Our household range has a spray bottle and a squeegee, but nothing that picks up the dirty water. We need a hand-held cordless window vacuum with its own sprayer, for windows, mirrors and shower screens at home.

1. Volume is 100,000 a year, for the middle of the market. Cost matters, but not at the price of leaks.
2. One stroke must clear a strip at least 250 mm wide and leave no water line. Users press the blade on the glass with up to 20 N.
3. Suction of at least 1 kPa, for at least 20 minutes on a charge.
4. At least 80 ml of cleaner on board. One stroke of a finger, at 25 N or less, must give at least 0.3 ml as mist.
5. At least 80 ml of dirty water up to a visible maximum mark, with as much room again above it for sloshing.
6. The wiping head and the dirty water tank come off by hand, without tools, at 15 N or less.
7. Dirty water must not reach the motor in normal use, or if the unit is turned upside down.
8. Dry mass of 700 g at most. It stands upright by itself in a space 350 mm high, 310 mm wide and 230 mm deep.
9. The grip must take a large hand: at least 85 mm long, with 25 mm of depth for the fingers.
10. It charges from our 5 V supply, which has a 3.5 x 1.35 mm barrel plug with a 9 mm body. It must not run while plugged in.
11. It works at 5 to 40 °C with household glass cleaners, and has to pass IEC 60335-2-2.
12. The maker is a plastics moulder with hand assembly. Within each sub-assembly, all screws must be driven from one side.

---

**What a stroke asks for**

Three jobs share one hand: wetting, wiping and sucking. The blade load sets the head joint. With the blade tip 69 mm ahead of the body, 20 N gives 20 x 69 = 1,380 N·mm there. The other limits are energy (20 minutes), mass (700 g) and water that must stay away from a motor in the same housing.

**Water in front, cleaner behind**

The head leans forward at the top, so the wet air arrives at the front. A separator sits behind the joint, the dirty water tank hangs under its drain, and the cell stands upright behind the tank. The cleaner bottle lies low at the rear, under a loop handle.

Swapping tank and bottle fails on room. The tank needs 160 ml with its sloshing room. The rear has a plan of about 2,000 mm² and some 65 mm of height below the hand opening, so 130 ml at most. The drain would also have to pass the cell.

Sending the air through the tank itself would save the separator. But then two air passages of about 150 mm² would cross a joint that the user opens at every emptying, and a tilt would bring the whole tankful to the fan. With a separate cup, the joint is one 21.6 mm mouth that passes only water and the air it displaces.

**Suction from one cell**

A 50 mm impeller at 18,000 rpm has a tip speed of 0.025 x 1,885 = 47 m/s. At a pressure coefficient of one half, that gives 0.5 x 1.2 x 47² = 1.3 kPa. The motor takes 13 W. One 18650 cell of 3.6 V and 1.5 Ah holds 5.4 Wh, and 5.4 / 13 = 0.42 h, or 25 minutes. Two cells in series would run longer than asked, weigh some 45 g more, and need 8.4 V to charge, which a 5 V supply gives only through a step-up converter.

The impeller is glass-filled nylon with a welded cover. Its rim stress is about 1,360 x 47² = 3 MPa.

**A head that rinses clean**

Two ABS covers clamp a middle piece and an EPDM strip 280 mm long. The middle piece has a comb lip, a 0.9 mm slot under the blade, and a funnel that ends in a 24 x 11 mm tube. The tube pushes 18 mm into the body. At the joint its walls are about 1.6 mm, so the section modulus is 336 mm³ and the bending stress 1,380 / 336 = 4 MPa. The strip's groove pinches only the last 4 mm at each end, so the strip can be slid out.

A springy acetal plate under the head latches it. Lifting its hook clear takes about 7 N, taking the plate as a cantilever.

**Keeping water from the fan**

Air comes down into a 55 mm cup, turns under a central tube and rises to the fan. Water falls to a sloping floor and leaves by the drain. A standpipe ending about 20 mm above the floor returns the tank's air, so the drain does not air-lock.

Two loose stainless balls, of 7 and 4 mm, guard both ways. Upright, they lie on open ribs; upside down, they roll onto their seats. Ribs in the shells wall the fan's exhaust off from the motor and leads, and another rib roofs the battery.

**A tank held at its foot**

The mouth goes over the drain, where an NBR lip bends 0.5 mm. Below, a fork straddles a post on the foot, which takes side loads, and two side levers hook behind barbs. Each lever spring has 2.5 turns of 1.2 mm wire and gives about 9.5 N·mm per degree. With 12° of preload and 8° to release, that is 190 N·mm, or 9 N on a thumb 21 mm above the pivot. A sprung ejector then starts the tank outward; it swings 12° and comes off forward.

**Spraying by finger**

An electric pump would add a second motor and its switch, for work that a finger does easily. A bought plunger pump with an 11 mm bore stands in the handle. About 4 mm of stroke gives 95 mm² x 4 = 0.38 ml. The pump needs 29 N with its return spring, so it gives at most 3 bar. Trigger and link spread 29 x 4 = 116 mJ over some 7.4 mm of finger travel, a mean of 16 N and a peak of about 18 N before friction. The nozzle has a swirl chamber and a 0.4 mm orifice.

**Processes at 100,000 a year**

- Shells, feet, covers and most inner pieces are injection moulded ABS. The shells and feet are pulled sideways with 2 mm walls, so their ribs and bosses lie along the pull. A lip laps the seam.
- The tank is clear ABS in two mouldings, because a core has to draw out of its open top. Lid and tank are welded ultrasonically on a 0.4 mm energy director, as are the cup, shroud, duct and impeller cover.
- The bottle is blow moulded HDPE. A boss on each side of its nose lies behind the wall of its bay, so the closed shells hold it in.
- The wiping strip is extruded. Seals are pressed, or cut from sheet.
- Motor, cell, pump, switch, hoses, balls, pins and screws are bought. The cell sits in a flame-retardant ABS holder with the circuit board as its lid. The board is to carry the charger with its socket, cell protection and the motor's lock-out; so far it is drawn bare.

**Everything into the right shell**

The feet slide onto their shells on rails, and the levers go on with their pins. Battery, sprayer, link, trigger, bottle, suction unit, switch and ejector are then laid into the right shell. The left side closes over them with ten screws, all from the left. The head is stacked and takes seven screws from below. Tank, head and filler cap go on last.

**Check against the brief**

1. Volume: the processes suit it. Cost: not costed; parts, tools and labour have to be priced before release. Leaks at drain, filler cap and hoses: to be tested.
2. Width: met, 280 mm. Pressing: the tube carries 20 N at 4 MPa, and ABS yields at about 40 MPa; the rest of the load path, and the water line, are to be tested.
3. Suction: 1.3 kPa by sum at 3.6 V, but under 1 kPa below about 3.1 V, as the fan slows with the cell. The voltage left after 20 minutes has to be worked out, and the suction tested there. Running time: 25 minutes by sum, to be tested with an aged cell.
4. Cleaner: met, about 100 ml to the brim and 90 ml at the top mark. Dose: 0.38 ml by sum. Finger force and mist: to be tested.
5. Dirty water: met, about 100 ml to the mark and 240 ml to the brim.
6. Release: about 7 N for the head and 9 N for the tank by sum, to be tested.
7. Water and motor: missed with the unit on its side; to be tested upright and upside down. The balls have no springs, so until this is put right the unit must not be used or laid on its side with water in it. Sideways strokes are normal use, so a baffle in the tank must keep its water off the drain on either side; its shape has to be worked out. The cup cannot drain on its side either, so it must hold what such strokes take up clear of the fan's inlet; how much it can hold is to be tested.
8. Mass: met, 595 g. Space: met, 315 x 280 x 202 mm. Standing with a full tank: to be tested.
9. Hand opening: length met, about 95 mm. Depth is 30 mm or more below the trigger but missed beside it: only about 15 mm is left in front of its tip at rest, which is tight for a thick finger. The handle must move 12 mm back with its trigger and pump, for 15 + 12 = 27 mm; the unit is then 202 + 12 = 214 mm deep, which still fits.
10. Charging: the 10 mm port passes the plug's 9 mm body. Charging itself and the lock-out are to be tested once socket and circuit are drawn.
11. Temperature, cleaners and the standard: to be tested.
12. Screws from one side of each sub-assembly: met, from the left for the body, from below for the head and the motor, and from the board's side for the battery.

I accept some trade-offs. The tank has no drain plug, the comb lip is rigid, and the cell's soldered leads make its replacement a workshop job. Two points stay open here: the welded separator cannot be opened for cleaning, and dirt could hold its balls off their seats, so it needs a way to be rinsed. A stalled motor is left to the cell protection planned for the board. It may overheat without tripping that, so the board must also switch the motor off at a stall; the current and the delay for this have to be worked out, as a starting motor briefly draws as much as a stalled one.

**To do next**

None of these changes is in the model that follows, and all three hold up its release:

1. Draw the board's circuit and socket, set the cut-off current and delay, then test with the fan held and at normal starts.
2. Shape the baffle and a way to rinse the separator, then test on both sides, running and lying, and measure what the cup holds.
3. Redraw the grip and try it with large hands.

design.py (build123d, millimetres) builds the pieces and their assembly, and ends with product, the parts list, where each made piece names the folder of its shop programs. Its other words: bodies: what moves as one, the first standing still; joins: how the copies of a body hold; joints: a tree, each at 0 in the pose drawn; after: joints that move first; holds_by: the pair that keeps a setting, or hand, or load; flexible: thin and springy; stops: copies that meet at the end of a range; followers: pushed along until they touch; springs: their two ends; cables: drawn only; order: each copy with the way it comes from, and how far; show: about six seconds of the product at work; comes_out: pulls right out; tube: a soft hose that may be pinched shut; slings: cloth or cord fast to two bodies; bends: pressed aside as the other moves; limbs: a latch, tab or flap that bends as part of its piece; yearly: how many are made in a year; spec: the ratings, loads, sizes and flows of such a product; turn: leaves its place by turning. Part 1 of 2:

FILE: design.py
"""Cordless window vacuum with a trigger sprayer."""
import math
from functools import cache
from itertools import accumulate

from build123d import *


def frame(x, z, lean=0):
    """A place in the middle plane, its z leaning to the rear."""
    return Pos(x, 0, z) * Rot(0, lean, 0)


SIDE = Plane.XZ  # side outlines are (x, z, corner radius) and rise toward the left side
UNDER = Plane.XY.rotated((180, 0, 0))
WALL, DRAFT, PLAY = 2, 0.6, 0.1
LAP_H, LAP_FROM, LAP_TO = 1.2, 0.2, 1.05  # the lip along the seam of housing and foot: its height, and its faces from the inside of the wall
RIDGE = [(-0.2, -0.39), (0.4, 0), (-0.2, 0.39)]  # each weld's energy director, 0.4 high at 66 degrees: height, half width

# Sections are (z, front x, widest x, half width, then (x, half width) toward the rear).
NOSE = (0, 0), (0.025, 0.35), (0.13, 0.66), (0.32, 0.86), (0.6, 0.97), (1, 1)  # the blunt front of every section
FLANK = ((34, -54, -22, 35, (3, 32.5), (27, 25.5), (58, 16), (100, 8)),
         (72, -54, -22, 35, (3, 32.5), (27, 26), (58, 16.5), (100, 8.5)),
         (110, -54, -22, 35, (3, 32.5), (27, 26.5), (58, 17), (100, 9)),
         (150, -54, -22, 35, (3, 32.5), (27, 26.5), (58, 17), (100, 9)),
         (180, -52.5, -22, 35, (3, 32.5), (27, 26), (58, 17), (100, 9)),
         (205, -52.5, -22, 35, (3, 32), (27, 25), (58, 16.5), (100, 8)),
         (228, -55.5, -25, 34.5, (3, 30), (27, 22.5), (58, 14), (100, 6)),
         (248, -63.5, -33, 33.5, (-2, 26.5), (27, 17.5), (58, 10.5), (100, 6)),
         (266, -74.5, -43, 30.5, (-12, 23.5), (20, 14.5), (58, 8), (100, 6)),
         (283, -87, -54, 25, (-24, 19), (10, 11.5), (55, 7), (100, 6)),
         (300, -100, -66, 18, (-36, 14), (0, 9), (50, 6.5), (100, 6)))
BACK = [(-160, -30), (49, -30), (53.5, 77.5, 5), (92.5, 100, 20), (88, 158, 300), (78, 221, 85), (18, 274.5, 200), (-160, 335)]
ROOF = (0, 0, 0), (14, 5.5, 4), (40, 25, 12)  # the back's ridge: from the middle, inward, forward
GRIP = ((0, [(30, 204.5, 9), (21, 150, 20), (30.5, 93, 6), (63.5, 113.5, 9), (54, 152, 120), (56.5, 203, 5)]),
        (7, [(29.5, 205, 9), (20.5, 150, 20), (30, 91.5, 6.5), (66, 112.5, 10), (57, 152, 120), (58, 203.5, 5)]),
        (15, [(28.5, 207, 9), (19.5, 150, 20), (29, 88, 7), (88, 112, 8), (77, 152, 120), (65, 208, 5)]),
        (36, [(17, 220, 9), (1.5, 152, 20), (25, 76, 7), (98, 106, 8), (87, 152, 120), (73, 218, 5)]))  # the hand opening, flaring outward
RELIEF, RELIEF_RUN = 1.8, 2.7  # the raised band on each side
BAND = [(-59, 274), (-40, 240, 60), (-32, 208, 100), (-14, 128), (-40, 60), (-40, 20), (44, 20), (44, 40), (26, 70), (12.5, 105), (-32.5, 233.5, 6),
        (78, 213), (78, 222), (-36, 250, 7), (-52.5, 276)]
FLOOR_SLOPE = 12
FLOOR = frame(-33.7, 29.2, -FLOOR_SLOPE)  # the floor of the tank's bay
TANK_BAY = [(-75, 20.4), (-15.6, 33, 4), (-2.7, 66, 8), (-3.2, 87, 6), (-15.8, 139.4, 3), (-75, 158.5)]
BOTTLE_BAY = [(110, 16), (110, 69), (27, 69, 7), (2, 27, 6), (12, 16, 5)]
TANK_BEVEL, BOTTLE_BEVEL, SOLE_BEVEL = (6.5, 4.2), (5, 3.4), (4.5, 2.8)  # width, depth
VENTS = [(-26, 228), (17, 221.7), (16.5, 220.4), (-25, 224.6)], [(-24.2, 222.5), (11, 219.2), (10.5, 218), (-22.5, 217.7)]
NOZZLE = frame(-67, 241)
FEED_Y = 1.75  # the nozzle is fed beside its post
NOZZLE_BOSS = [(0, -7.2, 2.5), (16, -9.5), (16, 12), (0.5, 12)]
PORT = [(-3.5, 121, 0.5), (29, 112, 4), (4.5, 86, 0.5)]
PORT_RIM, PORT_DEPTH = 2.6, 3
FLAP_SHAPE, GUIDE_SHAPE = [(-1, 130), (12.7, 130), (22.7, 80), (10.6, 80)], [(13, 130), (40, 130), (40, 80), (23, 80)]  # a nail fits in ahead of the flap
PORT_FACE = Plane((0, -37, 0), z_dir=(0.24, -1, 0))
SOCKET, GUIDE_STEM, FLAP_STUD = (11.9, 107.2), (19.3, 108.8), (4.3, 114)
FLAP_PULL, PLUG_R = 6, 5  # the body of a 3.5 x 1.35 barrel plug passes the wall
BUTTON = frame(53.7, 237, 39)
BUTTON_END, BUTTON_STUD, BUTTON_TOP = -8.5, 11, Plane((-5, 0, 6.2), z_dir=(0.24, 0, 1))
BUTTON_SIDE, BUTTON_SKIN = [(0, 0), (3.2, -0.6), (7, -2.8)], 0.8  # height and growth of its flank
SCREWS = [(-23.5, 278.5), (24, 252), (-53.5, 249.5), (-44.5, 167), (62, 205.5), (12, 148.5), (80.5, 109), (39, 85)]
SCREW_SEAT, SCREW_D, SCREW_L = 6, 2.9, 13

FOOT = ((-6, -54, -22, 36, (3, 33), (22, 26), (36, 15), (43, 2.5)),
        (20, -55, -22, 36.8, (3, 34), (22, 27), (36.5, 15.5), (43.5, 2.5)),
        (52, -55.5, -22, 36.8, (3, 34.3), (22, 28), (37, 16), (44, 2.5)))
FOOT_PANEL = [(-70, -9), (14.5, -9), (-12, 18, 4), (-35, 12, 60), (-70, 11)]
FOOT_RELIEF, FOOT_RELIEF_RUN, FOOT_PANEL_FROM = 1.2, 4, 14
FOOT_KEEL = [(-80, 70), (-80, 40), (-51.6, 0), (41, 0), (80, 57), (80, 70)]  # keeps the wall behind the sole's bevel at the seam
FOOT_SCREWS = [(-35.5, 13), (31.5, 8)]
SOLE_RIBS = (-28, 31), (10, 27.5)  # level ribs across the drafted sole: x, half length
LEVER_LEAN = 25
LEVER = frame(-12.3, 56.5, LEVER_LEAN)  # the tank levers' pivot; the foot's seam lies square to them
SEAM, RAIL_X = -10.5, 12.2
EJECTOR = LEVER * Pos(-5.6, 0, 10)
EJECTOR_W, EJECTOR_H, EJECTOR_L, EJECTOR_TRAVEL = 20, 7, 6, 2
EJECTOR_SPRING = 4, 0.5, 11.5  # outside, wire, fitted length
LEDGE_Y, PIN_Y, LEVER_Y = 25, 28, 31
LEVER_SHAPE = [(-4.2, 29.5, 0.3), (3.2, 12, 3), (5, -20.5, 3), (-7.4, -32.8, 0.3)]
PIN_D, PIN_L, PIN_FROM, LEVER_SWING = 2, 14, -5.4, 12
LUG_X, HOOK_X, HOOK_Y, HOOK_GAP = 3.8, 11.6, 24.6, 0.6  # the lugs' outer faces; the hook's face and tip, and the barb's travel past it
POST, POST_Y = [(-3.5, -6), (30, -6), (30, 8), (8.2, 8, 2.5)], 8  # stands on the bay's floor and guides the tank's fork
COIL_R, COIL_WIRE, COIL_PITCH, COIL_TURNS, COIL_LEG, COIL_PRELOAD = 2.25, 1.2, 1.3, 2.5, 10, 12
COIL_SPLAY = math.degrees((LEVER_Y - PIN_Y - COIL_R - COIL_WIRE / 2) / COIL_LEG)
COILS = [LEVER * Location(Plane((0, s * PIN_Y, 0), x_dir=(0, 0, 1), z_dir=(1, 0, 0))) for s in (-1, 1)]

TANK = ((18, -54.5, -24, 32.4, (-8, 32.6), (12, 32.7)),
        (55, -58, -24, 32.9, (-8, 33.1), (12, 33.2)),
        (90, -58.7, -24, 33.3, (-8, 33.5), (12, 33.6)),
        (124, -57.2, -24, 33.7, (-8, 33.9), (12, 34)),
        (158, -53.2, -24, 34.1, (-8, 34.3), (12, 34.4)))
TANK_SIDE = [(-75, 20.5), (-33.7, 29.3, 1), (-3.3, 87, 3), (-15.9, 139.2, 3), (-75, 158.2)]
TANK_WALL, TANK_PULL = 1.8, 10  # the tank's core draws at this angle
LID_SEAM = [(-120, -30), (60, -30), (60, 87), (-5.8, 87), (-17.4, 137.8, 1.2), (-120, 170.7)]
LID_LIP, LID_WELD = [(-33, 140.8), (-19, 136.3), (-9, 92), (-6.5, 92), (-17, 138.5), (-33, 143.6)], 47  # the horn leans so far, half way between the seam's legs
LID_RIM = 32.6  # the middle of the tank's wall at the lid's lower edge
FORK = [(0, POST_Y + 0.15), (15.5, POST_Y + 0.3), (24, POST_Y + 5.5)]  # the gap in the tank's tail, flaring to find the post
TANK_RIBS = ([(-65, 83.5), (-36.5, 80.2), (-32, 84), (-33, 85.2), (-37, 82), (-65, 85.3)], [(-65, 62), (-34.5, 57.5), (-34.5, 59.3), (-65, 63.8)])
MOUTH_R, MOUTH_H, COLLAR_T, LIP_BEND = 10.8, 5.2, 1.6, 0.5  # the mouth goes over the drain and bends its seal's lip
TANK_HINGE, TANK_SWING = frame(-58, 144.5), 12  # held by drain and floor, the tank swings about this line

# z, nose x, shoulder x, half width there, rear x, half width there, edge taken off
BOTTLE = ((16.1, 4, 11, 32, 43, 19, 2.5), (19.5, 0, 9, 32.5, 43, 19, 0), (27.5, -4.5, 3.5, 33.5, 44, 19, 0),
          (42, 1.5, 11.2, 32, 45.5, 19.5, 0), (65.5, 1.5, 25.2, 29, 48, 19.5, 0), (68.9, 1.5, 27, 28.5, 48, 19.5, 2.5))
BOTTLE_WALL, BOTTLE_NOSE = 1, 22
CATCH, CATCH_Y, CATCH_R = [(2.2, 42.5, 2.2), (8.7, 42.5, 2.2), (14.3, 52, 2.2), (2.2, 52, 2.2)], 26.8, 1.5  # a boss on each side of the bottle's nose: outline, tip, edge radius
TICKS = (61, 29, 34), (48, 22, 28.5), (37.5, 16, 23.5)  # at about 90, 65 and 40 ml: z, from x, to x
CAP = frame(50, 55.5, 90)
NECK_R, NECK_L, CAP_R, CAP_TURN = 8.7, 6, 12, 60
SEAL_D, SEAL_BORE, SEAL_T, SEAL_SQUEEZE = 18.4, 4, 2, 0.4
PICKUP_X = 38.5

HEAD = frame(-59, 268, 48)  # the head's joint; its covers part at z = 0
HEAD_W, HEAD_WALL = 280, 1.8
# x, half width, then for each cover: the middle's height, the crease's half width and height
WING = ((2, 29.5, (36.5, 17, 27.3), (-14.6, 18, -12.6)), (-8, 36.5, (31.4, 17.5, 24.6), (-12.8, 20, -11.2)), (-19, 56, (25.2, 24, 21), (-10.8, 30, -10)),
        (-30, 97, (19, 62, 15.8), (-9.5, 72, -9.2)), (-40.5, 140, (13, 106, 11.3), (-9, 118, -9)), (-51, 183, (7.1, 150, 6.7), (-9, 163, -9)),
        (-63, 232, (0.6, 200, 0.5), (-9, 214, -9)))
BEAD_X, BEAD_R, BLADE_L, BLADE_T, BLADE_DROP = -52.8, 2, 17.5, 2.2, 24
GRIP_L, GRIP_SQUEEZE = 4, 0.2  # only the groove's ends pinch the squeegee, so that it slides out
FRONT_BAR = BEAD_X + 3.8  # the upper cover is solid ahead of this
HEAD_SCREWS = [(x, s * y) for x, y in ((-46.8, 126), (-42, 60), (-6.5, 22)) for s in (-1, 1)]
HEAD_SEAT, HEAD_SCREW_D, HEAD_SCREW_L = -2, 2.2, 6.5
HEAD_SLOT = 0.006  # the head's holes are slotted by this share of their distance from the middle, as its mouldings shrink unevenly
GATE_Y, GATE_ROOM = 17, 0.7  # both covers are gated at their seam, facing a pocket in the right shell
TUBE_W, TUBE_H, TUBE_FROM, TUBE_TO, TRAY_T = 24, 11, -17, 18, 1.5
TUBE = [(-TUBE_W / 2, 0, 2.5), (TUBE_W / 2, 0, 2.5), (TUBE_W / 2, TUBE_H, 2.5), (-TUBE_W / 2, TUBE_H, 2.5)]
TUBE_DRAFT, FEED_POST = 0.5, (-11, 0, 26)  # the tube's end draws out of one sleeve, so no seam lies under its seal; the top of the gate's post
WEIR = [(-59.6, -7.4), (-58.6, -4.8), (-57.5, -4.3), (-56.8, -6.8)]  # leaves a slot of 0.9 under the blade, so that it sucks evenly
TRAY = [(-64.8, -9.2), (-56, -7.1), (-49, -7.1), (-33, 0), (TUBE_FROM + 2, 0)]  # the underside of the middle piece
UPPER_EDGE = [(-60.5, 45), (-61.8, 0), (-59.5, -2.9), (BEAD_X, 0)]
LOWER_EDGE = [(BEAD_X, 0), (-58.8, -2.7), (-58.7, -4), (-55.2, -7.2), (-54.9, -20)]
TEETH, TOOTH_PITCH = 78, 3.5
LATCH_W, LATCH_X, LATCH_SEAT, LATCH_SWING = 27, -29, -8.6, 4
TONGUE_W = 16
LATCH_BACK = [(LATCH_X - 5, -8.7), (LATCH_X + 4, -9.6), (-0.5, -14)]

FAN = frame(-9, 206)  # the rim of the separator cup, on the motor's axis
CUP_R, CUP_H, CUP_WALL, FLANGE_R, EYE_R = 27.5, 51, 1.6, 29.8, 11
CHIMNEY_FROM, CHIMNEY_TO, CHIMNEY_W, DUCT_L = -38.5, -26.5, 27.4, 20
DRAIN_X, DRAIN_R, DRAIN_Z, VALVE_T, GROOVE_H = -21, 8.6, -63, 1.5, 2.4
RISER_Z = -28  # the return air's standpipe ends above the water
BALLS = (7, -3.3), (4, 4.9)  # water and return air: diameter, x from the drain's axis
VALVE_PEGS = (2.6, -5.7), (2.6, 5.7)
FAN_R, FAN_Z, VANES = 25, 16, 7
VANE_LINE = (9.9, 0.05), (13.3, 0.4), (16.6, 1.3), (19.9, 3.5), (22.8, 7.2)  # the middle of a vane
EXHAUST = -30, 31, 2.85, 23.4  # the walled room between the fan and the vents: x from, to, z from, to
MOTOR_Z, MOTOR_D, MOTOR_L, MOTOR_CAP, MOTOR_HOLES, SHAFT_D, PLATE_T = 21.3, 27.7, 37.8, 5.5, 16, 2.3, 2.3  # 380 can motor
MOTOR, DRAIN, TERMINALS = FAN * Pos(0, 0, MOTOR_Z) * Rot(180, 0, 0), FAN * Pos(DRAIN_X, 0, DRAIN_Z), 18.2
PACK = frame(5.9, 106.7, -13.5)  # the cell's middle
CELL_D, CELL_L, TUB_L, TUB_W, TUB_H = 18.4, 65, 68.8, 22.6, 20.9  # 18650 cell and its holder
PAD_L, PAD_W, PAD_T, PAD_SQUEEZE = 38, 16, 1, 0.3  # foam between board and cell
BOARD_Z = CELL_D / 2 + PAD_T - PAD_SQUEEZE
BOARD = PACK * Location(Plane((BOARD_Z, 0, 0), x_dir=(0, 0, -1), z_dir=(1, 0, 0)))
BOARD_X, BOARD_Y, BOARD_T, BOARD_HOLES = (-22.5, 17), (-25, 21), 1.6, [(-12, -14.5), (10, 14.5)]
CELL_PADS, MOTOR_PADS = [(-19.5, 15), (14.3, -19.8)], [(-20.5, -19.8), (-8, -19.8)]  # all solder joints lie outside the cell's tub
SWITCH_PADS, SENSOR_PADS = [(-14.5, 18.5), (-10.5, 18.5)], [(14.8, 14.8), (14.8, 18.5)]
SENSOR = PACK * Pos(0, 0, -25)  # the thermistor, on the end of the cell that is far from the charger
WIRE_CLIPS, HOSE_CLIPS = [(17.2, 150), (21.8, 185), (24.8, 216)], [(-9, 21, 235.5), (-30, 21.5, 237)]
SWITCH = BUTTON * Pos(0, 0, -9.2)
SWITCH_W, SWITCH_H, SWITCH_OUT, SWITCH_TRAVEL = 8.5, 8.2, 12.5, 2.5

TRIGGER, LINK, PUMP = frame(51.5, 212), frame(62, 168), frame(73, 156)  # pivots and the pump's collar
TRIGGER_SHAPE = [(2.7, 3, 2.5), (-3, 3, 2.5), (-6.8, -19, 40), (-11.6, -34.5, 3), (5.5, -36.5, 2), (5.5, -22, 20), (2.7, -12, 10)]
TRIGGER_W, LINK_W, LINK_PIN, PIVOT_R, TRIGGER_SWING, STROKE = 14, 10.4, 7.6, 2, 17, 4.5
PISTON_R, PUMP_R, COLLAR_R = 5.5, 6.5, 7
INLET_HOSE = [(36, 0, 20), (PICKUP_X, 0, 55), (PICKUP_X, 0, 64), (PICKUP_X + 0.2, 0, 71), (47, 0, 80.5), (60, 0, 92), (70.5, 0, 102), (73, 0, 113), (73, 0, 120.5)]
OUTLET_HOSE = [(73, 0, 169.5), (73, 0, 176), (73, 0, 190), (70, 0, 204), (62, 0, 215), (51, 0, 219.5), (22, 13, 233.5), *HOSE_CLIPS,
               (-50, 18.8, 240.8), (-55.2, 10.5, 241), (-55.5, 4.5, 241)]


def outline(corners, grow=0.0, z=0.0):
    """A closed wire through corners (x, y, radius), grown outward."""
    points = [Vector(c[0], c[1], z) for c in corners]
    hand = math.copysign(1, sum(p.cross(q).Z for p, q in zip(points, points[1:] + points[:1])))
    ends, edges = [], []
    for i, (p, corner) in enumerate(zip(points, corners)):
        a, b = (p - points[i - 1]).normalized(), (points[(i + 1) % len(points)] - p).normalized()
        p += Vector(a.Y + b.Y, -a.X - b.X) * (hand * grow / (1 + a.dot(b)))
        radius = max(corner[2] + math.copysign(1, hand * a.cross(b).Z) * grow, 0.25) if any(corner[2:]) else 0
        run = radius * (a - b).length / (a + b).length
        ends.append((p - a * run, a, p + b * run))
    for (start, way, end), following in zip(ends, ends[1:] + ends[:1]):
        edges += [Edge.make_tangent_arc(start, way, end)] if start != end else []
        edges.append(Edge.make_line(end, following[0]))
    return Wire(edges)


def stack(corners, stages, plane=SIDE):
    """An outline lofted through stages of (height, growth)."""
    return plane * Solid.make_loft([outline(corners, grow, z) for z, grow in stages], ruled=True)


def prism(corners, start, end, draft=DRAFT, grow=0.0, plane=SIDE):
    """An extrusion that narrows toward its end."""
    return stack(corners, [(start, grow), (end, grow - abs(end - start) * math.tan(math.radians(draft)))], plane)


def slab(corners, half, draft=DRAFT, grow=0.0):
    """A side outline extruded both ways from the middle plane."""
    edge = grow - half * math.tan(math.radians(draft))
    return stack(corners, [(-half, edge), (0, grow), (half, edge)] if draft else [(-half, grow), (half, grow)])


def peg(at, radius, start, end, draft=DRAFT, plane=SIDE):
    """A round boss or core pin that narrows toward its end."""
    foot = Plane(plane.from_local_coords((*at, start)), z_dir=plane.z_dir * (end - start))
    high = abs(end - start)
    return Solid.make_cone(radius, radius - high * math.tan(math.radians(draft)), high, foot) if draft else Solid.make_cylinder(radius, high, foot)


def rect(x0, x1, y0, y1, radius=0):
    return [(x0, y0, radius), (x1, y0, radius), (x1, y1, radius), (x0, y1, radius)]


def both(half):
    """A plan outline from its half on the +y side."""
    return half + [(x, -y, *radius) for x, y, *radius in half[::-1]]


def turned(*profile):
    """A solid of revolution about z through (radius, z)."""
    return Solid.revolve(Face(SIDE * outline(profile)), 360, Axis.Z)


def ridge(path, up):
    """An energy director along a path on a weld face."""
    return Solid.sweep(Face(Plane(path @ 0, up, path % 0) * outline(RIDGE)), path, transition=Transition.RIGHT)


def spot(place):
    return place.position.X, place.position.Z


@cache
def hull(rows, depth=0.0):
    """A smooth body through sections, taken in by depth."""
    grid = []
    for z, front, widest, half, *tail in rows:
        side = [(front + (widest - front) * x, half * y) for x, y in NOSE] + tail
        grid.append([Vector(x, y, z) for x, y in side[:0:-1]] + [Vector(x, -y, z) for x, y in side])
    knots, wires = [0, *accumulate((b - a).length for a, b in zip(grid[0], grid[0][1:]))], []
    for k, row in enumerate(grid):
        curve, points = Edge.make_spline(row, parameters=knots), []
        for p, low, high in zip(row, grid[max(k - 1, 0)], grid[min(k + 1, len(grid) - 1)]):
            inward = Vector(0, 0, 1).cross(curve.tangent_at(p))
            points.append(p + inward * depth * math.hypot(1, (high - low).dot(inward) / (high - low).Z))
        wires.append(Wire([Edge.make_spline(points, parameters=knots), Edge.make_line(points[-1], points[0])]))
    return Solid.make_loft(wires)


def skin(rows, depth=0.0):
    return hull(rows, depth).faces().sort_by(SortBy.AREA)[-1]


@cache
def bevel(rows, level, corners, width, depth):
    """The wedge that chamfers a hull where a side outline cuts through it."""
    face, tool = skin(rows, level), prism(corners, 0, 45, 0)
    path = Wire([edge for wall in tool.faces() if abs(wall.normal_at().Y) < 0.5 for edge in face.intersect(wall) or []])
    count = round(path.length / 4)
    points = path.positions([k / count for k in range(count + 1)])
    ways = [(points[min(k + 1, count)] - points[max(k - 1, 0)]).normalized() for k in range(count + 1)]
    hand = -1 if tool.is_inside(points[5] + face.normal_at(points[5]).cross(ways[5])) else 1
    sections = [[p + face.normal_at(p).cross(way) * (hand * width * a) + face.normal_at(p) * (depth * b) for a, b in ((1.25, 0.25), (-0.25, -1.25), (-0.25, 0.5))]
                for p, way in zip(points, ways)]
    sections = [[p - ways[0] * 4 for p in sections[0]], *sections, [p + ways[-1] * 4 for p in sections[-1]]]
    return Solid.make_loft([Wire.make_polygon(section) for section in sections])


def band(wall):
    """The raised band's outline, its sloping edge draped over the flank."""
    face, wires = skin(FLANK), []
    for grow, lift, flat in ((RELIEF_RUN, 0, -1), (RELIEF_RUN, -0.4, 0), (-0.5, RELIEF + 0.5, 0), (-0.5, 0, 50)):
        edges = []
        for edge in outline(BAND, grow - wall / 3).order_edges():
            points = edge.positions([k / 6 for k in range(7)])
            hits = [[] if flat else face.find_intersection_points(Axis((p.X, -60, p.Y), (0, 1, 0))) for p in points]
            heights = [flat or (-hit[0][0].Y if hit else 20) + lift - wall for hit in hits]
            edges.append(Edge.make_spline([Vector(p.X, p.Y, h) for p, h in zip(points, heights)], parameters=list(range(7))))
        wires.append(Wire(edges))
    return SIDE * Solid.make_loft(wires, ruled=True)


def port_layer(corners, grow, top, bottom):
    """A side outline between two depths under the face of the charging port."""
    return prism(corners, 20, 45, 0, grow).split(PORT_FACE.offset(-top), Keep.BOTTOM).split(PORT_FACE.offset(-bottom))

@cache
def housing(wall=0.0):
    """The left half of the housing above the foot, solid; with a wall, the room inside it."""
    grip = [SIDE * outline(corners, wall, y and y - 0.7 * wall) for y, corners in GRIP]
    with BuildPart() as half:
        add(hull(FLANK, wall - RELIEF))
        add(band(wall), mode=Mode.INTERSECT)
        add(hull(FLANK, wall))
        add(Solid.make_loft([SIDE * Pos(-forward, 0) * outline(BACK, -inward - 1.2 * wall, y) for y, inward, forward in ROOF]), mode=Mode.INTERSECT)
        add(Pos(0.75 * wall, 0.75 * wall, 0.6 * wall) * bevel(FLANK, -RELIEF, tuple(TANK_BAY), *TANK_BEVEL), mode=Mode.SUBTRACT)
        add(Pos(-0.7 * wall, 0.8 * wall, 0.6 * wall) * bevel(FLANK, -RELIEF, tuple(BOTTLE_BAY), *BOTTLE_BEVEL), mode=Mode.SUBTRACT)
        add([prism(bay, -1, 45, -DRAFT, wall) for bay in (TANK_BAY, BOTTLE_BAY)], mode=Mode.SUBTRACT)
        add(Solid.make_loft(grip[:3]), mode=Mode.SUBTRACT)
        add(Solid.make_loft(grip[2:]), mode=Mode.SUBTRACT)
        add(LEVER * prism([(-6.6, -20), (12, -20), (12, 35), (-4.5, 35)], 0, LEDGE_Y - wall, grow=-wall))  # the lever's ledge
        add(NOZZLE * stack(NOZZLE_BOSS, [(0, -wall), (5.5 - wall / 2, -wall - 0.2), (8.5 - wall, -wall - 2)]))
        add(prism(PORT, 12, 42, grow=-wall).split(PORT_FACE.offset(-wall), Keep.BOTTOM))
        add(port_layer(PORT, wall - PORT_RIM, -2, PORT_DEPTH + wall), mode=Mode.SUBTRACT)
        ends = (HEAD, rect(-90, 0, -60, 80)), (LEVER, rect(-60, 60, -50, SEAM)), (BUTTON, rect(BUTTON_END, 40, 0, 20))
        add([place * prism(corners, -1, 45, -DRAFT, wall) for place, corners in ends], mode=Mode.SUBTRACT)
    return half.part


def rib(a, b, place=Location(), low=0):
    """A rib inside a shell, from its wall down to `low` off the middle plane."""
    across = Vector(a[1] - b[1], b[0] - a[0]).normalized() * 0.9
    return place * prism([tuple(Vector(p) + across * s)[:2] for p, s in ((a, 1), (b, 1), (b, -1), (a, -1))], 40, low, 0.52)


def wells(screws, grow=0.0):
    """The deep counterbores in which the screws of a left half sit."""
    return [peg(at, 3.25 + grow, 40, SCREW_SEAT - grow) for at in screws]


def bosses(screws, left):
    return [peg(at, 3.3, 40, 0) for at in screws] + (wells(screws, 1.5) if left else [])


def screw_holes(screws, left, body):
    if left:
        return wells(screws) + [peg(at, 1.65, -1, SCREW_SEAT + 1) for at in screws]
    floors = [-body.find_intersection_points(Axis((x, -60, z), (0, 1, 0)))[0][0].Y - 3.2 for x, z in screws]
    return [peg(at, 1.22, -1, min(floor, 20)) for at, floor in zip(screws, floors)]


def pin_hole():
    return LEVER * peg((-PIN_Y, 0), PIN_D / 2 - 0.01, PIN_FROM - 1, PIN_FROM + PIN_L + 0.5, 0, Plane.YZ)


def gate_pocket():
    """Takes what stands proud of the head covers' gates."""
    return HEAD * prism(rect(-3, GATE_ROOM, -2.2, 2.2), GATE_Y + 3.5, 0, -DRAFT)


def bottle_window():
    return prism([(-5.2, 27.5), (-0.7, 19), (5.5, 15.7), (14, 15.7), (31, 69.3), (1, 69.3), (1, 42.2)], -2, BOTTLE_NOSE + 1.7)


def lap(room, grow, start, end):
    """The room's outline at the root of the seam's lip, grown and extruded."""
    face, wires = section(room, SIDE.offset(LAP_H), mode=Mode.PRIVATE).face(), []
    for wire in (face.outer_wire(), *face.inner_wires()):
        edges = wire.order_edges()
        up = SIDE.z_dir * (-1 if face.is_inside(edges[0] @ 0.5 + (edges[0] % 0.5).cross(SIDE.z_dir) * 0.5, 0.01) else 1)
        ends = [b @ 0 + (a % 1 + b % 0).cross(up) * (grow / (1 + (a % 1).dot(b % 0))) for a, b in zip(edges[-1:] + edges, edges)]
        steps = [[k / round(edge.length / 3) for k in range(1, round(edge.length / 3))] for edge in edges]
        wires.append(Wire([Edge.make_spline([a, *(edge @ t + (edge % t).cross(up) * grow for t in along), b]) for edge, along, a, b in zip(edges, steps, ends, ends[1:] + ends[:1])]))
    return Pos(0, LAP_H - start, 0) * Solid.extrude(Face(wires[0], wires[1:]), (0, start - end, 0))


def lapped(body, room, left):
    """A half and its room, with the lip along a left half's seam, or the right half's rebate for it."""
    if left:
        return [body, lap(room, LAP_TO, -LAP_H, LAP_H / 2)], [room.split(SIDE.offset(LAP_H)), lap(room, LAP_FROM, -2, LAP_H)]
    return [body], [room, lap(room, LAP_TO + PLAY, -1, LAP_H + 2 * PLAY)]


def spring_box(front, low):
    """Guides the ejector and seats its springs."""
    rear = [(13.4, -5.8), (13.4, 2.6), (11.6, 5.8)]
    return EJECTOR * (prism([(front, 5.8), (front, -5.8), *rear], 40, low, 0.52, 0.9) - prism([(-3, 5.8), (-3, -5.8), *rear], 41, low - 1, -0.52, -0.9))


def fittings(left):
    """The ribs and bosses inside a shell."""
    with BuildPart() as ribs:
        add(FAN * prism(rect(*EXHAUST), 40, 0, 0.52, 0.9))  # keeps the wet air from motor, switch and leads
        add(FAN * prism(rect(*EXHAUST), 41, -1, -0.52, -0.9), mode=Mode.SUBTRACT)
        add(rib((-23, -0.85), (20, -0.85), FAN))  # holds the shroud's flange
        add(rib((-20, 56), (22, 56), FAN))  # saddle of the damping ring
        add(rib((DUCT_L - 3, 0), (DUCT_L - 3, TUBE_H), HEAD, TUBE_W / 2 + 2.7))  # props the duct in which the head's tube bears
        add(rib((-17, 141.2), (24, 151.5)))  # roofs the battery, and sheds drips into the tank's bay
        add([rib((-14, z), (BOARD_Z + 3.5, z), PACK) for z in (-27, 28)] + [rib((0, z), (0, end), PACK) for z, end in ((-31, -37), (31, 39.5))])
        add([rib((-20, z), (20, z), PUMP) for z in (-6.2, -9.8, -26)] + [rib((s * (PUMP_R + 0.9), -9.8), (s * (PUMP_R + 0.9), -26), PUMP) for s in (-1, 1)])
        add([rib((5.5, z), (35, z), TRIGGER * Rot(0, -TRIGGER_SWING, 0), 3.6) for z in (-28, -33)])  # stop the trigger before the pump bottoms
        add([rib((-6, -0.7), (6, -0.7), SWITCH), *(rib((x, -1), (x, 8), SWITCH) for x in (-4.7, 4.7))])
        add(rib((4.5, -7), (4.5, 7), NOZZLE))
        add(spring_box(2, 9 if left else 0))
        add([peg(spot(TRIGGER), PIVOT_R + 1.9, 30, TRIGGER_W / 2 + 0.2), peg(spot(LINK), PIVOT_R + 1.9, 30, LINK_W / 2 + 0.2)])
        if not left:  # forks that hold the leads and the hose clear of the seam
            add([rib((x - 2.6, z), (x + 3.2, z)) for x, z in WIRE_CLIPS[1:]] + [rib((x, 229.5), (x, z + 4.5), low=y - 3) for x, y, z in HOSE_CLIPS])
            add([prism(rect(x - 0.7, x + 0.7, z - 3, z + 3), -1, 6.5) for x, z in WIRE_CLIPS], mode=Mode.SUBTRACT)
            add([prism(rect(x - 2, x + 2, z - 2, z + 2), y - 4, y + 2.2) for x, y, z in HOSE_CLIPS], mode=Mode.SUBTRACT)
            add(lap(housing(WALL), 1.5, -1, LAP_H + 2 * PLAY) - lap(housing(WALL), -PLAY, -2, 2), mode=Mode.SUBTRACT)
        with BuildPart(mode=Mode.SUBTRACT):  # seats
            add(FAN * turned((0, -3), (CUP_R + PLAY, -3), (CUP_R + PLAY, 1), (FLANGE_R - 1.4, 1), (FLANGE_R - 1.4, 10), (MOTOR_D / 2 + 0.2, 10), (MOTOR_D / 2 + 0.2, 50),
                             (15.4, 50), (15.4, 60), (0, 60)))
            add([FAN * chimney(-PLAY), FAN * prism(rect(-35, -20, 1.5, 5), -1, CHIMNEY_W / 2 + 0.2, 0)])
            add([PACK * prism(rect(BOARD_Z - TUB_H, x, -TUB_L / 2, TUB_L / 2), -1, y, 0, PLAY) for x, y in ((BOARD_Z, TUB_W / 2 + PLAY), (15, 7))])  # hooks over the tub's rim
            add(PUMP * turned((0, 0), (COLLAR_R + PLAY, 0), (COLLAR_R + PLAY, -8), (PUMP_R + PLAY, -8), (PUMP_R + PLAY, -30), (0, -30)))
            add([SWITCH * prism(rect(-half, half, z, 9), -1, half, 0) for half, z in ((SWITCH_W / 2 + PLAY, 0), (3.1, -3))])
        add(bosses(SCREWS, left))
    return ribs.part


def trigger_slot():
    """The trigger's way into the grip, round at its lower end."""
    half, low = TRIGGER_W / 2 + 0.3, -39.5
    with BuildPart() as slot:
        add(prism([(-4.9, -5), (5, -5), (7, -10.5), (9.5, -13.5), (9.5, low - 1), (-12.3, low - 1)], -2, half + 1))
        add(prism([(-half, 0), (-half, low + 0.1, 3), (2, low), (2, 0)], -15, 15, 0, plane=Plane.YZ), mode=Mode.INTERSECT)
    return slot.part


def shell(left):
    outside, inside = lapped(housing(), housing(WALL), left)
    with BuildPart() as room:
        add(inside)
        add(fittings(left), mode=Mode.SUBTRACT)
    with BuildPart() as part:
        add(outside)
        add(room.part, mode=Mode.SUBTRACT)
        if not left:  # both springs are seated before the left shell goes on
            add(spring_box(5, -8.8).split(SIDE, Keep.BOTTOM))
            add(gate_pocket(), mode=Mode.SUBTRACT)
        add(LEVER * prism([(RAIL_X + x, SEAM + z) for x, z in both_ways(((1, 0.5), (1, -2.1), (3.5, -2.1), (3.5, -4.3)))], 0, 22, 0.5))  # holds the foot
        add([LEVER * prism(rect(s * (LUG_X + 0.2), x, -2.5, 2.5), LEDGE_Y - 1, LEVER_Y - 0.7) for s, x in ((-1, PIN_FROM), (1, 7))])  # the lever lies between these lugs
        with BuildPart(mode=Mode.SUBTRACT):  # openings on the seam
            add(HEAD * prism(rect(-1, 3, -0.2, TUBE_H + 0.2), -2, TUBE_W / 2 + 0.2))
            add(HEAD * prism(rect(-1, 3, -9.4, -4.6), -2, TONGUE_W / 2 + 0.4))
            add(NOZZLE * peg((0, 0), 4.1, -1, 6, 0, Plane.YZ))
            add(DRAIN * peg((0, 0), MOUTH_R + COLLAR_T + 0.4, -7, 9, 0, Plane.XY))
            add(SWITCH * prism(rect(-SWITCH_W / 2 - PLAY, SWITCH_W / 2 + PLAY, 5, SWITCH_H + PLAY), -2, SWITCH_W / 2 + PLAY, 0))
            add([BUTTON * peg((x, 0), r, -3, 1, 0, Plane.XY) for x, r in ((0, 2.8), (BUTTON_STUD, 1.3))])
            add(BUTTON * prism(rect(BUTTON_END - 3, BUTTON_END + 1, 0, 1.5), -2, 4.1))
            add(TRIGGER * trigger_slot())
            add([peg(spot(pivot), PIVOT_R + PLAY, 2, end, 0) for pivot, end in ((TRIGGER, 14), (LINK, LINK_PIN + 0.2))])
            add([bottle_window(), peg((PICKUP_X, 0), 6.3, 68, 73, 0, Plane.XY)])
            add(EJECTOR * prism(rect(-1, 3, -EJECTOR_H / 2 - 0.2, EJECTOR_H / 2 + 0.2), -2, EJECTOR_W / 2 + 0.2))
        add([pin_hole(), *(prism(vent, 20, 42, -DRAFT) for vent in VENTS), *screw_holes(SCREWS, left, housing())], mode=Mode.SUBTRACT)
        add([peg(at, r, 22, 40, 0) for at, r in ((SOCKET, PLUG_R), (GUIDE_STEM, 1.5), (FLAP_STUD, 1.2))], mode=Mode.SUBTRACT)
    return part.part


def both_ways(half):
    return [*half, *((-x, z) for x, z in half[::-1])]


def make_left_shell():
    return shell(True)


def make_right_shell():  # the left shell's mirror image, with bosses for the screws' threads
    return shell(False).mirror(Plane.XZ)


@cache
def plinth(wall=0.0):
    """The left half of the foot, solid; with a wall, the room inside it."""
    below = tuple(rect(-80, 80, -20, 0))
    with BuildPart() as panel:
        add([prism(FOOT_PANEL, -1, 45, 0), bevel(FOOT, 0, tuple(FOOT_PANEL), FOOT_RELIEF_RUN, FOOT_RELIEF + 0.1)])
        add(Solid.make_box(200, 50, 80, Plane((-100, -50 - FOOT_PANEL_FROM, -20))), mode=Mode.INTERSECT)
        add(hull(FOOT, FOOT_RELIEF), mode=Mode.SUBTRACT)
    with BuildPart() as half:
        add(hull(FOOT, 1.4 * wall))
        add(prism(FOOT_KEEL if wall == WALL else rect(-80, 80, 0, 70), 0, 45, grow=-wall), mode=Mode.INTERSECT)
        if wall < WALL:
            add(Pos(0, wall, 0) * panel.part, mode=Mode.SUBTRACT)
            add(Pos(0, wall, wall) * bevel(FOOT, 0, below, *SOLE_BEVEL), mode=Mode.SUBTRACT)
        add(Pos(0.75 * wall, 0.75 * wall, -0.6 * wall) * bevel(FOOT, 0, tuple(TANK_BAY), *TANK_BEVEL), mode=Mode.SUBTRACT)
        add(Pos(-0.7 * wall, 0.8 * wall, -0.7 * wall) * bevel(FOOT, 0, tuple(BOTTLE_BAY), *BOTTLE_BEVEL), mode=Mode.SUBTRACT)
        add([prism(bay, -1, 45, -DRAFT, wall) for bay in (TANK_BAY, BOTTLE_BAY)], mode=Mode.SUBTRACT)
        add(FLOOR * prism(POST, 0, POST_Y - wall, grow=-wall))
        add(LEVER * prism(rect(-60, 80, SEAM, 50), -1, 45, -DRAFT, wall), mode=Mode.SUBTRACT)
    return half.part


def foot(left):
    outside, inside = lapped(plinth(), plinth(WALL), left)
    with BuildPart() as room:
        add(inside)
        add(bosses(FOOT_SCREWS, left), mode=Mode.SUBTRACT)
    with BuildPart() as part:
        add([*outside, *(prism(rect(x - 0.6, x + 0.6, 0, 1), 0, half, 0) for x, half in SOLE_RIBS)])
        add(room.part, mode=Mode.SUBTRACT)
        add([bottle_window(), LEVER * prism(rect(RAIL_X - 1.2, RAIL_X + 1.2, SEAM - 3, SEAM + 1), -2, 22.2, 0.5)], mode=Mode.SUBTRACT)
        add(screw_holes(FOOT_SCREWS, left, plinth()), mode=Mode.SUBTRACT)
    return part.part


def make_left_foot():
    return foot(True)


def make_right_foot():
    return foot(False).mirror(Plane.XZ)


def tank_room(grow=0.0):
    """The inside of the tank, open where the lid goes."""
    with BuildPart() as room:
        add(hull(TANK, TANK_WALL - grow))
        add(slab([*TANK_SIDE[:2], (12, 116), (12, 170), (-75, 170)], 40, 0.5, grow - TANK_WALL), mode=Mode.INTERSECT)
    return room.part


def make_tank():
    with BuildPart() as tank:
        add(hull(TANK, -0.9))
        add([slab(line, 40, 0.5) for line in TANK_RIBS], mode=Mode.INTERSECT)  # the upper rib is the maximum line
        add(hull(TANK))
        add(slab(TANK_SIDE, 40, 0.5), mode=Mode.INTERSECT)
        add(slab(LID_SEAM, 40, 0), mode=Mode.INTERSECT)
        with BuildPart() as tail:  # a fork that straddles the post; its barbs catch behind the levers' hooks
            barb = HOOK_X + HOOK_GAP
            add(FLOOR * prism(both([(3, HOOK_Y - 0.3), (barb, HOOK_Y - 0.3), (barb, HOOK_Y + 2.9), (barb + 0.8, HOOK_Y + 2.9), (21.5, HOOK_Y - 1.1)]), 4, 9, 0, plane=Plane.XY))
            add(FLOOR * slab(rect(2, 21.4, 4.8, 7.8), 30, 0.5), mode=Mode.INTERSECT)
            add(FLOOR * prism(both(FORK), 4, 9, 0, plane=Plane.XY), mode=Mode.SUBTRACT)
        add(tank_room(), mode=Mode.SUBTRACT)
    return tank.part


def mouth():
    return DRAIN * turned((0, -6), (MOUTH_R - 0.06, -6), (MOUTH_R + 0.04, MOUTH_H - 0.7), (MOUTH_R + 0.7, MOUTH_H), (0, MOUTH_H))


def lid_ridges():
    """The energy director under the lid, along the middle of the tank's rim: round its top, down its flanks and across its back."""
    step, knee, front = (Vector(x, 0, z) for x, z, *_ in LID_SEAM[3:])
    top, rear = (Plane(knee, z_dir=run.cross(Vector(0, 1, 0))) for run in (front - knee, knee - step))
    bow = section(hull(TANK, TANK_WALL / 2).split(rear), top, mode=Mode.PRIVATE).edges().sort_by(SortBy.LENGTH)[-1]
    ridges = [ridge(bow, top.z_dir), ridge(Edge.make_line(*(step + (1.2, y, 0) for y in (-LID_RIM, LID_RIM))), (0, 0, -1))]
    for end in (bow @ 0, bow @ 1):
        foot = step + (0, math.copysign(LID_RIM, end.Y), 0)
        ridges += [ridge(Edge.make_line(end, foot), rear.z_dir), ridge(Edge.make_line(foot, foot + (1.2, 0, 0)), (0, 0, -1))]
    return ridges


def make_tank_lid():  # welded to the tank; its collar goes over the drain and holds the tank's top
    edge = bevel(TANK, 0, (TANK_SIDE[-1], (30, 124.4), (30, 170), (-75, 170)), 1.1, 1.1).split(SIDE)  # chamfers its top
    with BuildPart() as lips:  # locate the lid for welding
        add(tank_room(-PLAY))
        add(slab(LID_LIP, 40, 0), mode=Mode.INTERSECT)
        add(prism(rect(-40, 0, -30.6, 30.6), 90, 150, 0.52, plane=Plane.XY), mode=Mode.SUBTRACT)
    with BuildPart() as lid:
        add(hull(TANK))
        add(slab(TANK_SIDE, 40, 0.5), mode=Mode.INTERSECT)
        add([edge, edge.mirror(Plane.XZ)], mode=Mode.SUBTRACT)
        add(DRAIN * peg((0, 0), MOUTH_R + COLLAR_T + 0.1, -6, MOUTH_H, plane=Plane.XY))
        add(slab(LID_SEAM, 45, 0), mode=Mode.SUBTRACT)
        add([lips.part, *lid_ridges(), DRAIN * peg((0, 0), MOUTH_R + COLLAR_T - 0.2, 3.5, -VALVE_T, plane=Plane.XY)])
        add(mouth(), mode=Mode.SUBTRACT)
    return lid.part

def make_left_lever():  # its hook holds the tank until the upper end is pressed
    with BuildPart() as lever:
        add(prism(LEVER_SHAPE, LEVER_Y, LEVER_Y + 2))
        add(stack(LEVER_SHAPE, [(LEVER_Y + 2, -1.6), (LEVER_Y + 3, -2.8)]))  # finger pad
        add([prism(rect(s * 2.4, s * LUG_X, -2.8, 2.8), LEVER_Y, PIN_Y - 2.3) for s in (-1, 1)])  # lugs
        add(prism(rect(-4, 3, -9.2, -7.8), LEVER_Y, LEDGE_Y))  # rests on the ledge
        add(prism([(-LEVER_Y - 1, 11.5), (-27.45, 11.5), (-30.1, 24), (-LEVER_Y - 1, 24)], -4, -2.6, 0, plane=Plane.YZ))  # stiffens it and stops it on the ledge
        hook = prism(rect(HOOK_X - 2.6, HOOK_X, 3, 9.5), LEVER_Y, HOOK_Y).split(Plane((HOOK_X - 0.9, -HOOK_Y, 0), z_dir=(1, -1, 0)))  # with a lead-in
        add(LEVER.inverse() * FLOOR * hook)
        add(peg((-PIN_Y, 0), PIN_D / 2 + PLAY, -8, 8, 0, Plane.YZ), mode=Mode.SUBTRACT)
    return lever.part


def make_right_lever():
    return make_left_lever().mirror(Plane.XZ)


def make_lever_spring():  # torsion spring on the lever's pin
    wide = COIL_TURNS * COIL_PITCH
    with BuildPart() as spring:
        add(turned(*rect(COIL_R - COIL_WIRE / 2, COIL_R + COIL_WIRE / 2, -wide / 2 - COIL_WIRE / 2, wide / 2 + COIL_WIRE / 2, 0.4)))  # its coils are drawn as one ring
        for s in (-1, 1):
            add(Rot(0, 0, s * COIL_SPLAY) * peg((s * COIL_R, -s * wide / 2), COIL_WIRE / 2 - 0.01, 0, COIL_LEG, 0, Plane.YZ))
    return spring.part


def ejector_body(wall=0.0, end=None):
    return prism(rect(-EJECTOR_W / 2, EJECTOR_W / 2, -EJECTOR_H / 2, EJECTOR_H / 2, 1), EJECTOR_L, end or wall, grow=-wall, plane=Plane.YZ)


def make_ejector():  # pushes the tank out once both levers let go
    with BuildPart() as ejector:
        add([ejector_body(), ejector_body(-1.5, EJECTOR_L - 1.4)])
        add(ejector_body(1.3), mode=Mode.SUBTRACT)
        add([peg((s * 6, 0), 1.35, 1, EJECTOR_L, plane=Plane.YZ) for s in (-1, 1)])  # the springs sit on these
    return ejector.part


def make_ejector_spring():
    return make_coil(*EJECTOR_SPRING)


def bottle_catch(wall=0.0):
    """The bosses that lie behind the wall of the bottle's bay, so that the closed shells hold it in."""
    with BuildPart() as catch:
        add(slab(CATCH, CATCH_Y - wall, 1, -wall))
        tips = catch.edges().group_by(Axis.Y)
        fillet(tips[0] + tips[-1], CATCH_R - wall)
    return catch.part


def bottle_body(wall=0.0):
    sections = []
    for lift, (z, nose, shoulder, half, rear, narrow, off) in zip((1, 0.7, 0, 0, -0.4, -1), BOTTLE):
        plan = both([(nose, BOTTLE_NOSE, 3.2), (shoulder + 0.5, BOTTLE_NOSE + 1.5, 1), (shoulder + 1, half, 3.2), (rear, narrow, 16)])
        sections.append(outline(plan, -off - wall, z + wall * lift))
    with BuildPart() as body:
        add([Solid.make_loft(sections, ruled=True), bottle_catch(wall)])
        add(CAP * peg((0, 0), NECK_R - wall, -8, NECK_L + 10 * bool(wall), 0, Plane.XY))
        tip = NECK_R + 1.5 - 0.6 * wall  # the skin only dimples behind the lugs
        add(CAP * prism(rect(-1.8, 1.8, -tip, tip, 0.8), 2.6 + 0.7 * wall, 5 - 0.7 * wall, 0, -0.8 * wall, Plane.XY))  # bayonet lugs
    return body.part


def bottle_ticks():
    with BuildPart() as ticks:
        add([slab(rect(x0, x1, z - 0.6, z + 0.6), 40, 0) for z, x0, x1 in TICKS])
        add(bottle_body(0.35), mode=Mode.SUBTRACT)
    return ticks.part


def make_bottle():
    with BuildPart() as bottle:
        add(bottle_body())
        add(bottle_ticks(), mode=Mode.SUBTRACT)
        add(bottle_body(BOTTLE_WALL), mode=Mode.SUBTRACT)
        add(peg((PICKUP_X, 0), 4, 65, 72, 0, Plane.XY), mode=Mode.SUBTRACT)
    return bottle.part


def bayonet_slots():
    """The windows in which the bottle's lugs ride; their ramps draw the cap onto its seal."""
    slot = prism([(-6.4, 2.1), (1, 2.55), (6.4, 2.55), (6.4, 5.3), (-6.4, 5.3)], 5, 35, 0)
    return [Rot(0, 0, turn - CAP_TURN / 2) * slot for turn in (0, 180)]


def make_filler_cap():  # bayonet cap
    with BuildPart() as cap:
        add(peg((0, 0), CAP_R, 0, 19, plane=Plane.XY))
        add(peg((0, 0), CAP_R - 1.8, 20, NECK_L + 3, plane=Plane.XY), mode=Mode.SUBTRACT)
        add(prism(both([(-CAP_R + 1, 1.7), (CAP_R + 4.5, 1.7, 1)]), 0, 19, plane=Plane.XY))  # grip fin
        add(prism([(-14, -1), (17.5, -1), (17.5, 14), (11, 17, 2), (-14, 8.8)], -15, 15, 0), mode=Mode.INTERSECT)
        add(peg((0, 0), NECK_R + 0.3, -1, NECK_L + SEAL_T - SEAL_SQUEEZE, 0.5, Plane.XY), mode=Mode.SUBTRACT)
        add(bayonet_slots(), mode=Mode.SUBTRACT)
        add(Rot(0, 0, -CAP_TURN) * prism(rect(-2.1, 2.1, -NECK_R - 1.8, NECK_R + 1.8), -1, 3, 0, plane=Plane.XY), mode=Mode.SUBTRACT)  # the lugs' way in
        add(peg((0, 4), 0.5, 7, 12, 0, Plane.XY), mode=Mode.SUBTRACT)  # vent: the seal lies on it and lifts only to let air in
    return cap.part


def make_cap_seal():
    with BuildPart() as seal:
        with BuildSketch():
            Circle(SEAL_D / 2)
            Circle(SEAL_BORE / 2, mode=Mode.SUBTRACT)
        extrude(amount=SEAL_T)
    return seal.part


def strip_section(grow=0.0):
    """The squeegee's bead and blade, in the head."""
    with BuildSketch(SIDE) as section:
        with Locations(Location((BEAD_X, 0), BLADE_DROP)):
            Circle(BEAD_R + grow)
            Rectangle(BLADE_L, BLADE_T + 2 * grow, align=(Align.MAX, Align.CENTER))
    return section.sketch


def strip_bar(length, grow=0.0):
    return Pos(0, length / 2, 0) * Solid.extrude(strip_section(grow).face(), (0, -length, 0))


def make_squeegee():
    with BuildPart() as strip:
        add(strip_bar(HEAD_W))
    return strip.part


def wing(side, wall=0.0):
    """The upper (1) or lower (-1) half of the head, solid; with a wall, the room inside it."""
    sections = []
    for x, half, *covers in WING:
        middle, crease_y, crease_z = covers[side < 0]
        sink = side * wall * (1.5 if side > 0 else 1)
        crease, edge = Vector(x - 1.1 * wall, crease_y - wall / 2, crease_z - sink), Vector(x - 1.1 * wall, half - wall, 0)
        pull = Vector(edge.X, crease.Y + 0.88 * (edge.Y - crease.Y), crease.Z / 2)
        run = [Edge.make_line((edge.X, 0, middle - sink), crease), Edge.make_bezier(crease, pull, edge), Edge.make_line(edge, edge - (0, 0, 8 * side))]
        sections.append(Wire([*run, *(e.mirror(Plane.XZ) for e in run), Edge.make_line(run[2] @ 1, (edge.X, -edge.Y, -8 * side))]))
    with BuildPart() as half:
        add(Solid.make_loft(sections))
        add(prism(rect(-80, 0, -HEAD_W / 2, HEAD_W / 2), -4, 45, grow=-wall, plane=Plane.XY if side > 0 else UNDER), mode=Mode.INTERSECT)
        if side < 0:  # pocket of the latch plate
            add([prism(rect(x, 5, -LATCH_W / 2 - 0.3, LATCH_W / 2 + 0.3, 4), z - wall, 20, -DRAFT, wall, UNDER) for x, z in ((LATCH_X - 5.3, 7.3), (LATCH_X + 7, 5.85))], mode=Mode.SUBTRACT)
    return half.part


def head_slots(screws, width):
    """Clearance holes, slotted along the wing."""
    with BuildPart() as slots:
        with BuildSketch():
            for x, y in screws:
                with Locations((x, y)):
                    SlotCenterToCenter(HEAD_SLOT * abs(y), width, rotation=90)
        extrude(amount=9, both=True)
    return slots.part


def make_upper_cover():
    with BuildPart() as room:
        add(wing(1, HEAD_WALL))
        add([peg(at, 2.7, 25, 0, plane=Plane.XY) for at in HEAD_SCREWS], mode=Mode.SUBTRACT)
        add(slab([(-70, -9), (FRONT_BAR - 0.3, -9), (FRONT_BAR + 0.15, 12), (-70, 12)], 150, 0), mode=Mode.SUBTRACT)
    with BuildPart() as cover:
        add(wing(1))
        add(slab([(5, 0), (5, 45), *UPPER_EDGE], 150, 0), mode=Mode.INTERSECT)
        add(room.part, mode=Mode.SUBTRACT)
        add([strip_bar(300, -GRIP_SQUEEZE), strip_bar(HEAD_W - 2 * GRIP_L, PLAY)], mode=Mode.SUBTRACT)
        add(prism(rect(-4, 4, -TUBE_W / 2 - 0.2, TUBE_W / 2 + 0.2), -1, TUBE_H + 0.05, plane=Plane.XY), mode=Mode.SUBTRACT)
        add([peg(at, 0.92, -1, 6 if abs(at[1]) > 100 else 9, plane=Plane.XY) for at in HEAD_SCREWS], mode=Mode.SUBTRACT)
    return cover.part


def head_wells(grow=0.0):
    return [peg(at, 2.6 + grow, -16, HEAD_SEAT + grow, plane=Plane.XY) for at in HEAD_SCREWS]


def make_lower_cover():
    with BuildPart() as room:
        add(wing(-1, HEAD_WALL))
        add([peg(at, 3.8, -16, 0, plane=Plane.XY) for at in HEAD_SCREWS] + [peg((LATCH_X, 0), 2.6, -7, -0.2, plane=Plane.XY)], mode=Mode.SUBTRACT)
    with BuildPart() as cover:
        add(wing(-1))
        add(slab([(5, 0), *LOWER_EDGE, (5, -20)], 150, 0), mode=Mode.INTERSECT)
        add(room.part, mode=Mode.SUBTRACT)
        add([strip_bar(300, -GRIP_SQUEEZE), *head_wells(), head_slots(HEAD_SCREWS, 2.4)], mode=Mode.SUBTRACT)
        add(peg((LATCH_X, 0), 0.92, -8, -1.3, plane=Plane.XY), mode=Mode.SUBTRACT)
    return cover.part


def tray_layer(low, high):
    return slab([(x, z + low) for x, z in TRAY] + [(x, z + high) for x, z in TRAY[::-1]], 150, 0)


def tube_bore():
    return prism(TUBE, TUBE_TO + 20, TUBE_FROM - 0.8, 0.5, 0.2 - TRAY_T, Plane.YZ)


def make_middle_piece():  # comb lip under the squeegee
    reach = HEAD_W / 2 - HEAD_WALL - 0.4
    with BuildPart() as room:  # between the tray's underside and the upper cover
        add([wing(1, HEAD_WALL + PLAY), tray_layer(0, 7.5)])
        add(tray_layer(0, 40), mode=Mode.INTERSECT)
        add(prism(rect(-75, FRONT_BAR + PLAY, -150, 150), -0.05, 30, -DRAFT, plane=Plane.XY), mode=Mode.SUBTRACT)
    with BuildPart() as middle:
        add(prism(both([(-70, reach), (-51.5, reach), (-51.4, 118), (TUBE_FROM + 1.5, TUBE_W / 2)]), -10, 30, plane=Plane.XY))
        add(room.part, mode=Mode.INTERSECT)
        with BuildPart(mode=Mode.SUBTRACT):  # leaves the funnel's walls, which the upper cover roofs
            add(prism(both([(-71, 145), (BEAD_X, 145), (BEAD_X, 117.8), (TUBE_FROM - 0.7, 10.5)]), -10, 30, -DRAFT, plane=Plane.XY))
            add(tray_layer(TRAY_T, 40), mode=Mode.INTERSECT)
        add(slab(WEIR, reach - 0.5, 0))
        with Locations([(0, y, 0) for y in (-105, -75, -45, -15, 15, 45, 75, 105)]):  # saddles that keep the squeegee up in its groove
            add(prism(rect(-58, -50, -0.7, 0.7), -6.5, -1.6, plane=Plane.XY))
        add([prism(TUBE, TUBE_FROM, WALL, 0, plane=Plane.YZ), prism(TUBE, WALL, TUBE_TO, TUBE_DRAFT, plane=Plane.YZ)])
        add(peg(FEED_POST[:2], 1.5, TUBE_H - 1, FEED_POST[2], plane=Plane.XY))
        add([strip_bar(300, -PLAY), tube_bore(), head_slots(HEAD_SCREWS[2:4], 7.6)], mode=Mode.SUBTRACT)
        with Locations((-66, 0, -8)), GridLocations(0, TOOTH_PITCH, 1, TEETH - 1):
            Box(14, 1.5, 6, mode=Mode.SUBTRACT)  # comb lip
    return middle.part


def make_head_latch():  # springy plate; pressing it lifts the hook out of the housing
    with BuildPart() as latch:
        add(slab(LATCH_BACK + [(x, z - 1.6) for x, z in LATCH_BACK[::-1]], 15, 0))
        add(prism(rect(LATCH_X - 5, 5, -LATCH_W / 2, LATCH_W / 2, 4), -16, -7, 0, plane=Plane.XY), mode=Mode.INTERSECT)
        add(peg((LATCH_X, 0), 3.6, -9.8, -7.3, plane=Plane.XY))
        add(slab([(-3, -14.1), (-0.5, -14.4), (-0.4, -9.2), (2.2, -9.2), (2.2, -10.7), (3.2, -10.7), (8, -8.6), (8, -7.6), (-2.7, -7.6)], TONGUE_W / 2, 0))  # tongue and hook
        add([peg((LATCH_X, 0), 2.3, -13, LATCH_SEAT, plane=Plane.XY), peg((LATCH_X, 0), 1.2, -9, -7, 0, Plane.XY)], mode=Mode.SUBTRACT)
    return latch.part


def make_head_seal():  # its lip seals round the head's tube
    with BuildPart() as seal:
        add([prism(TUBE, WALL + 0.2, WALL + 1.5, 0, 1.8, Plane.YZ), stack(TUBE, [(WALL + 1.5, 1.2), (WALL + 3.2, 0.65)], Plane.YZ)])
        add(stack(TUBE, [(WALL + 0.2, 0.6), (WALL + 3.2, -0.35)], Plane.YZ), mode=Mode.SUBTRACT)
    return seal.part
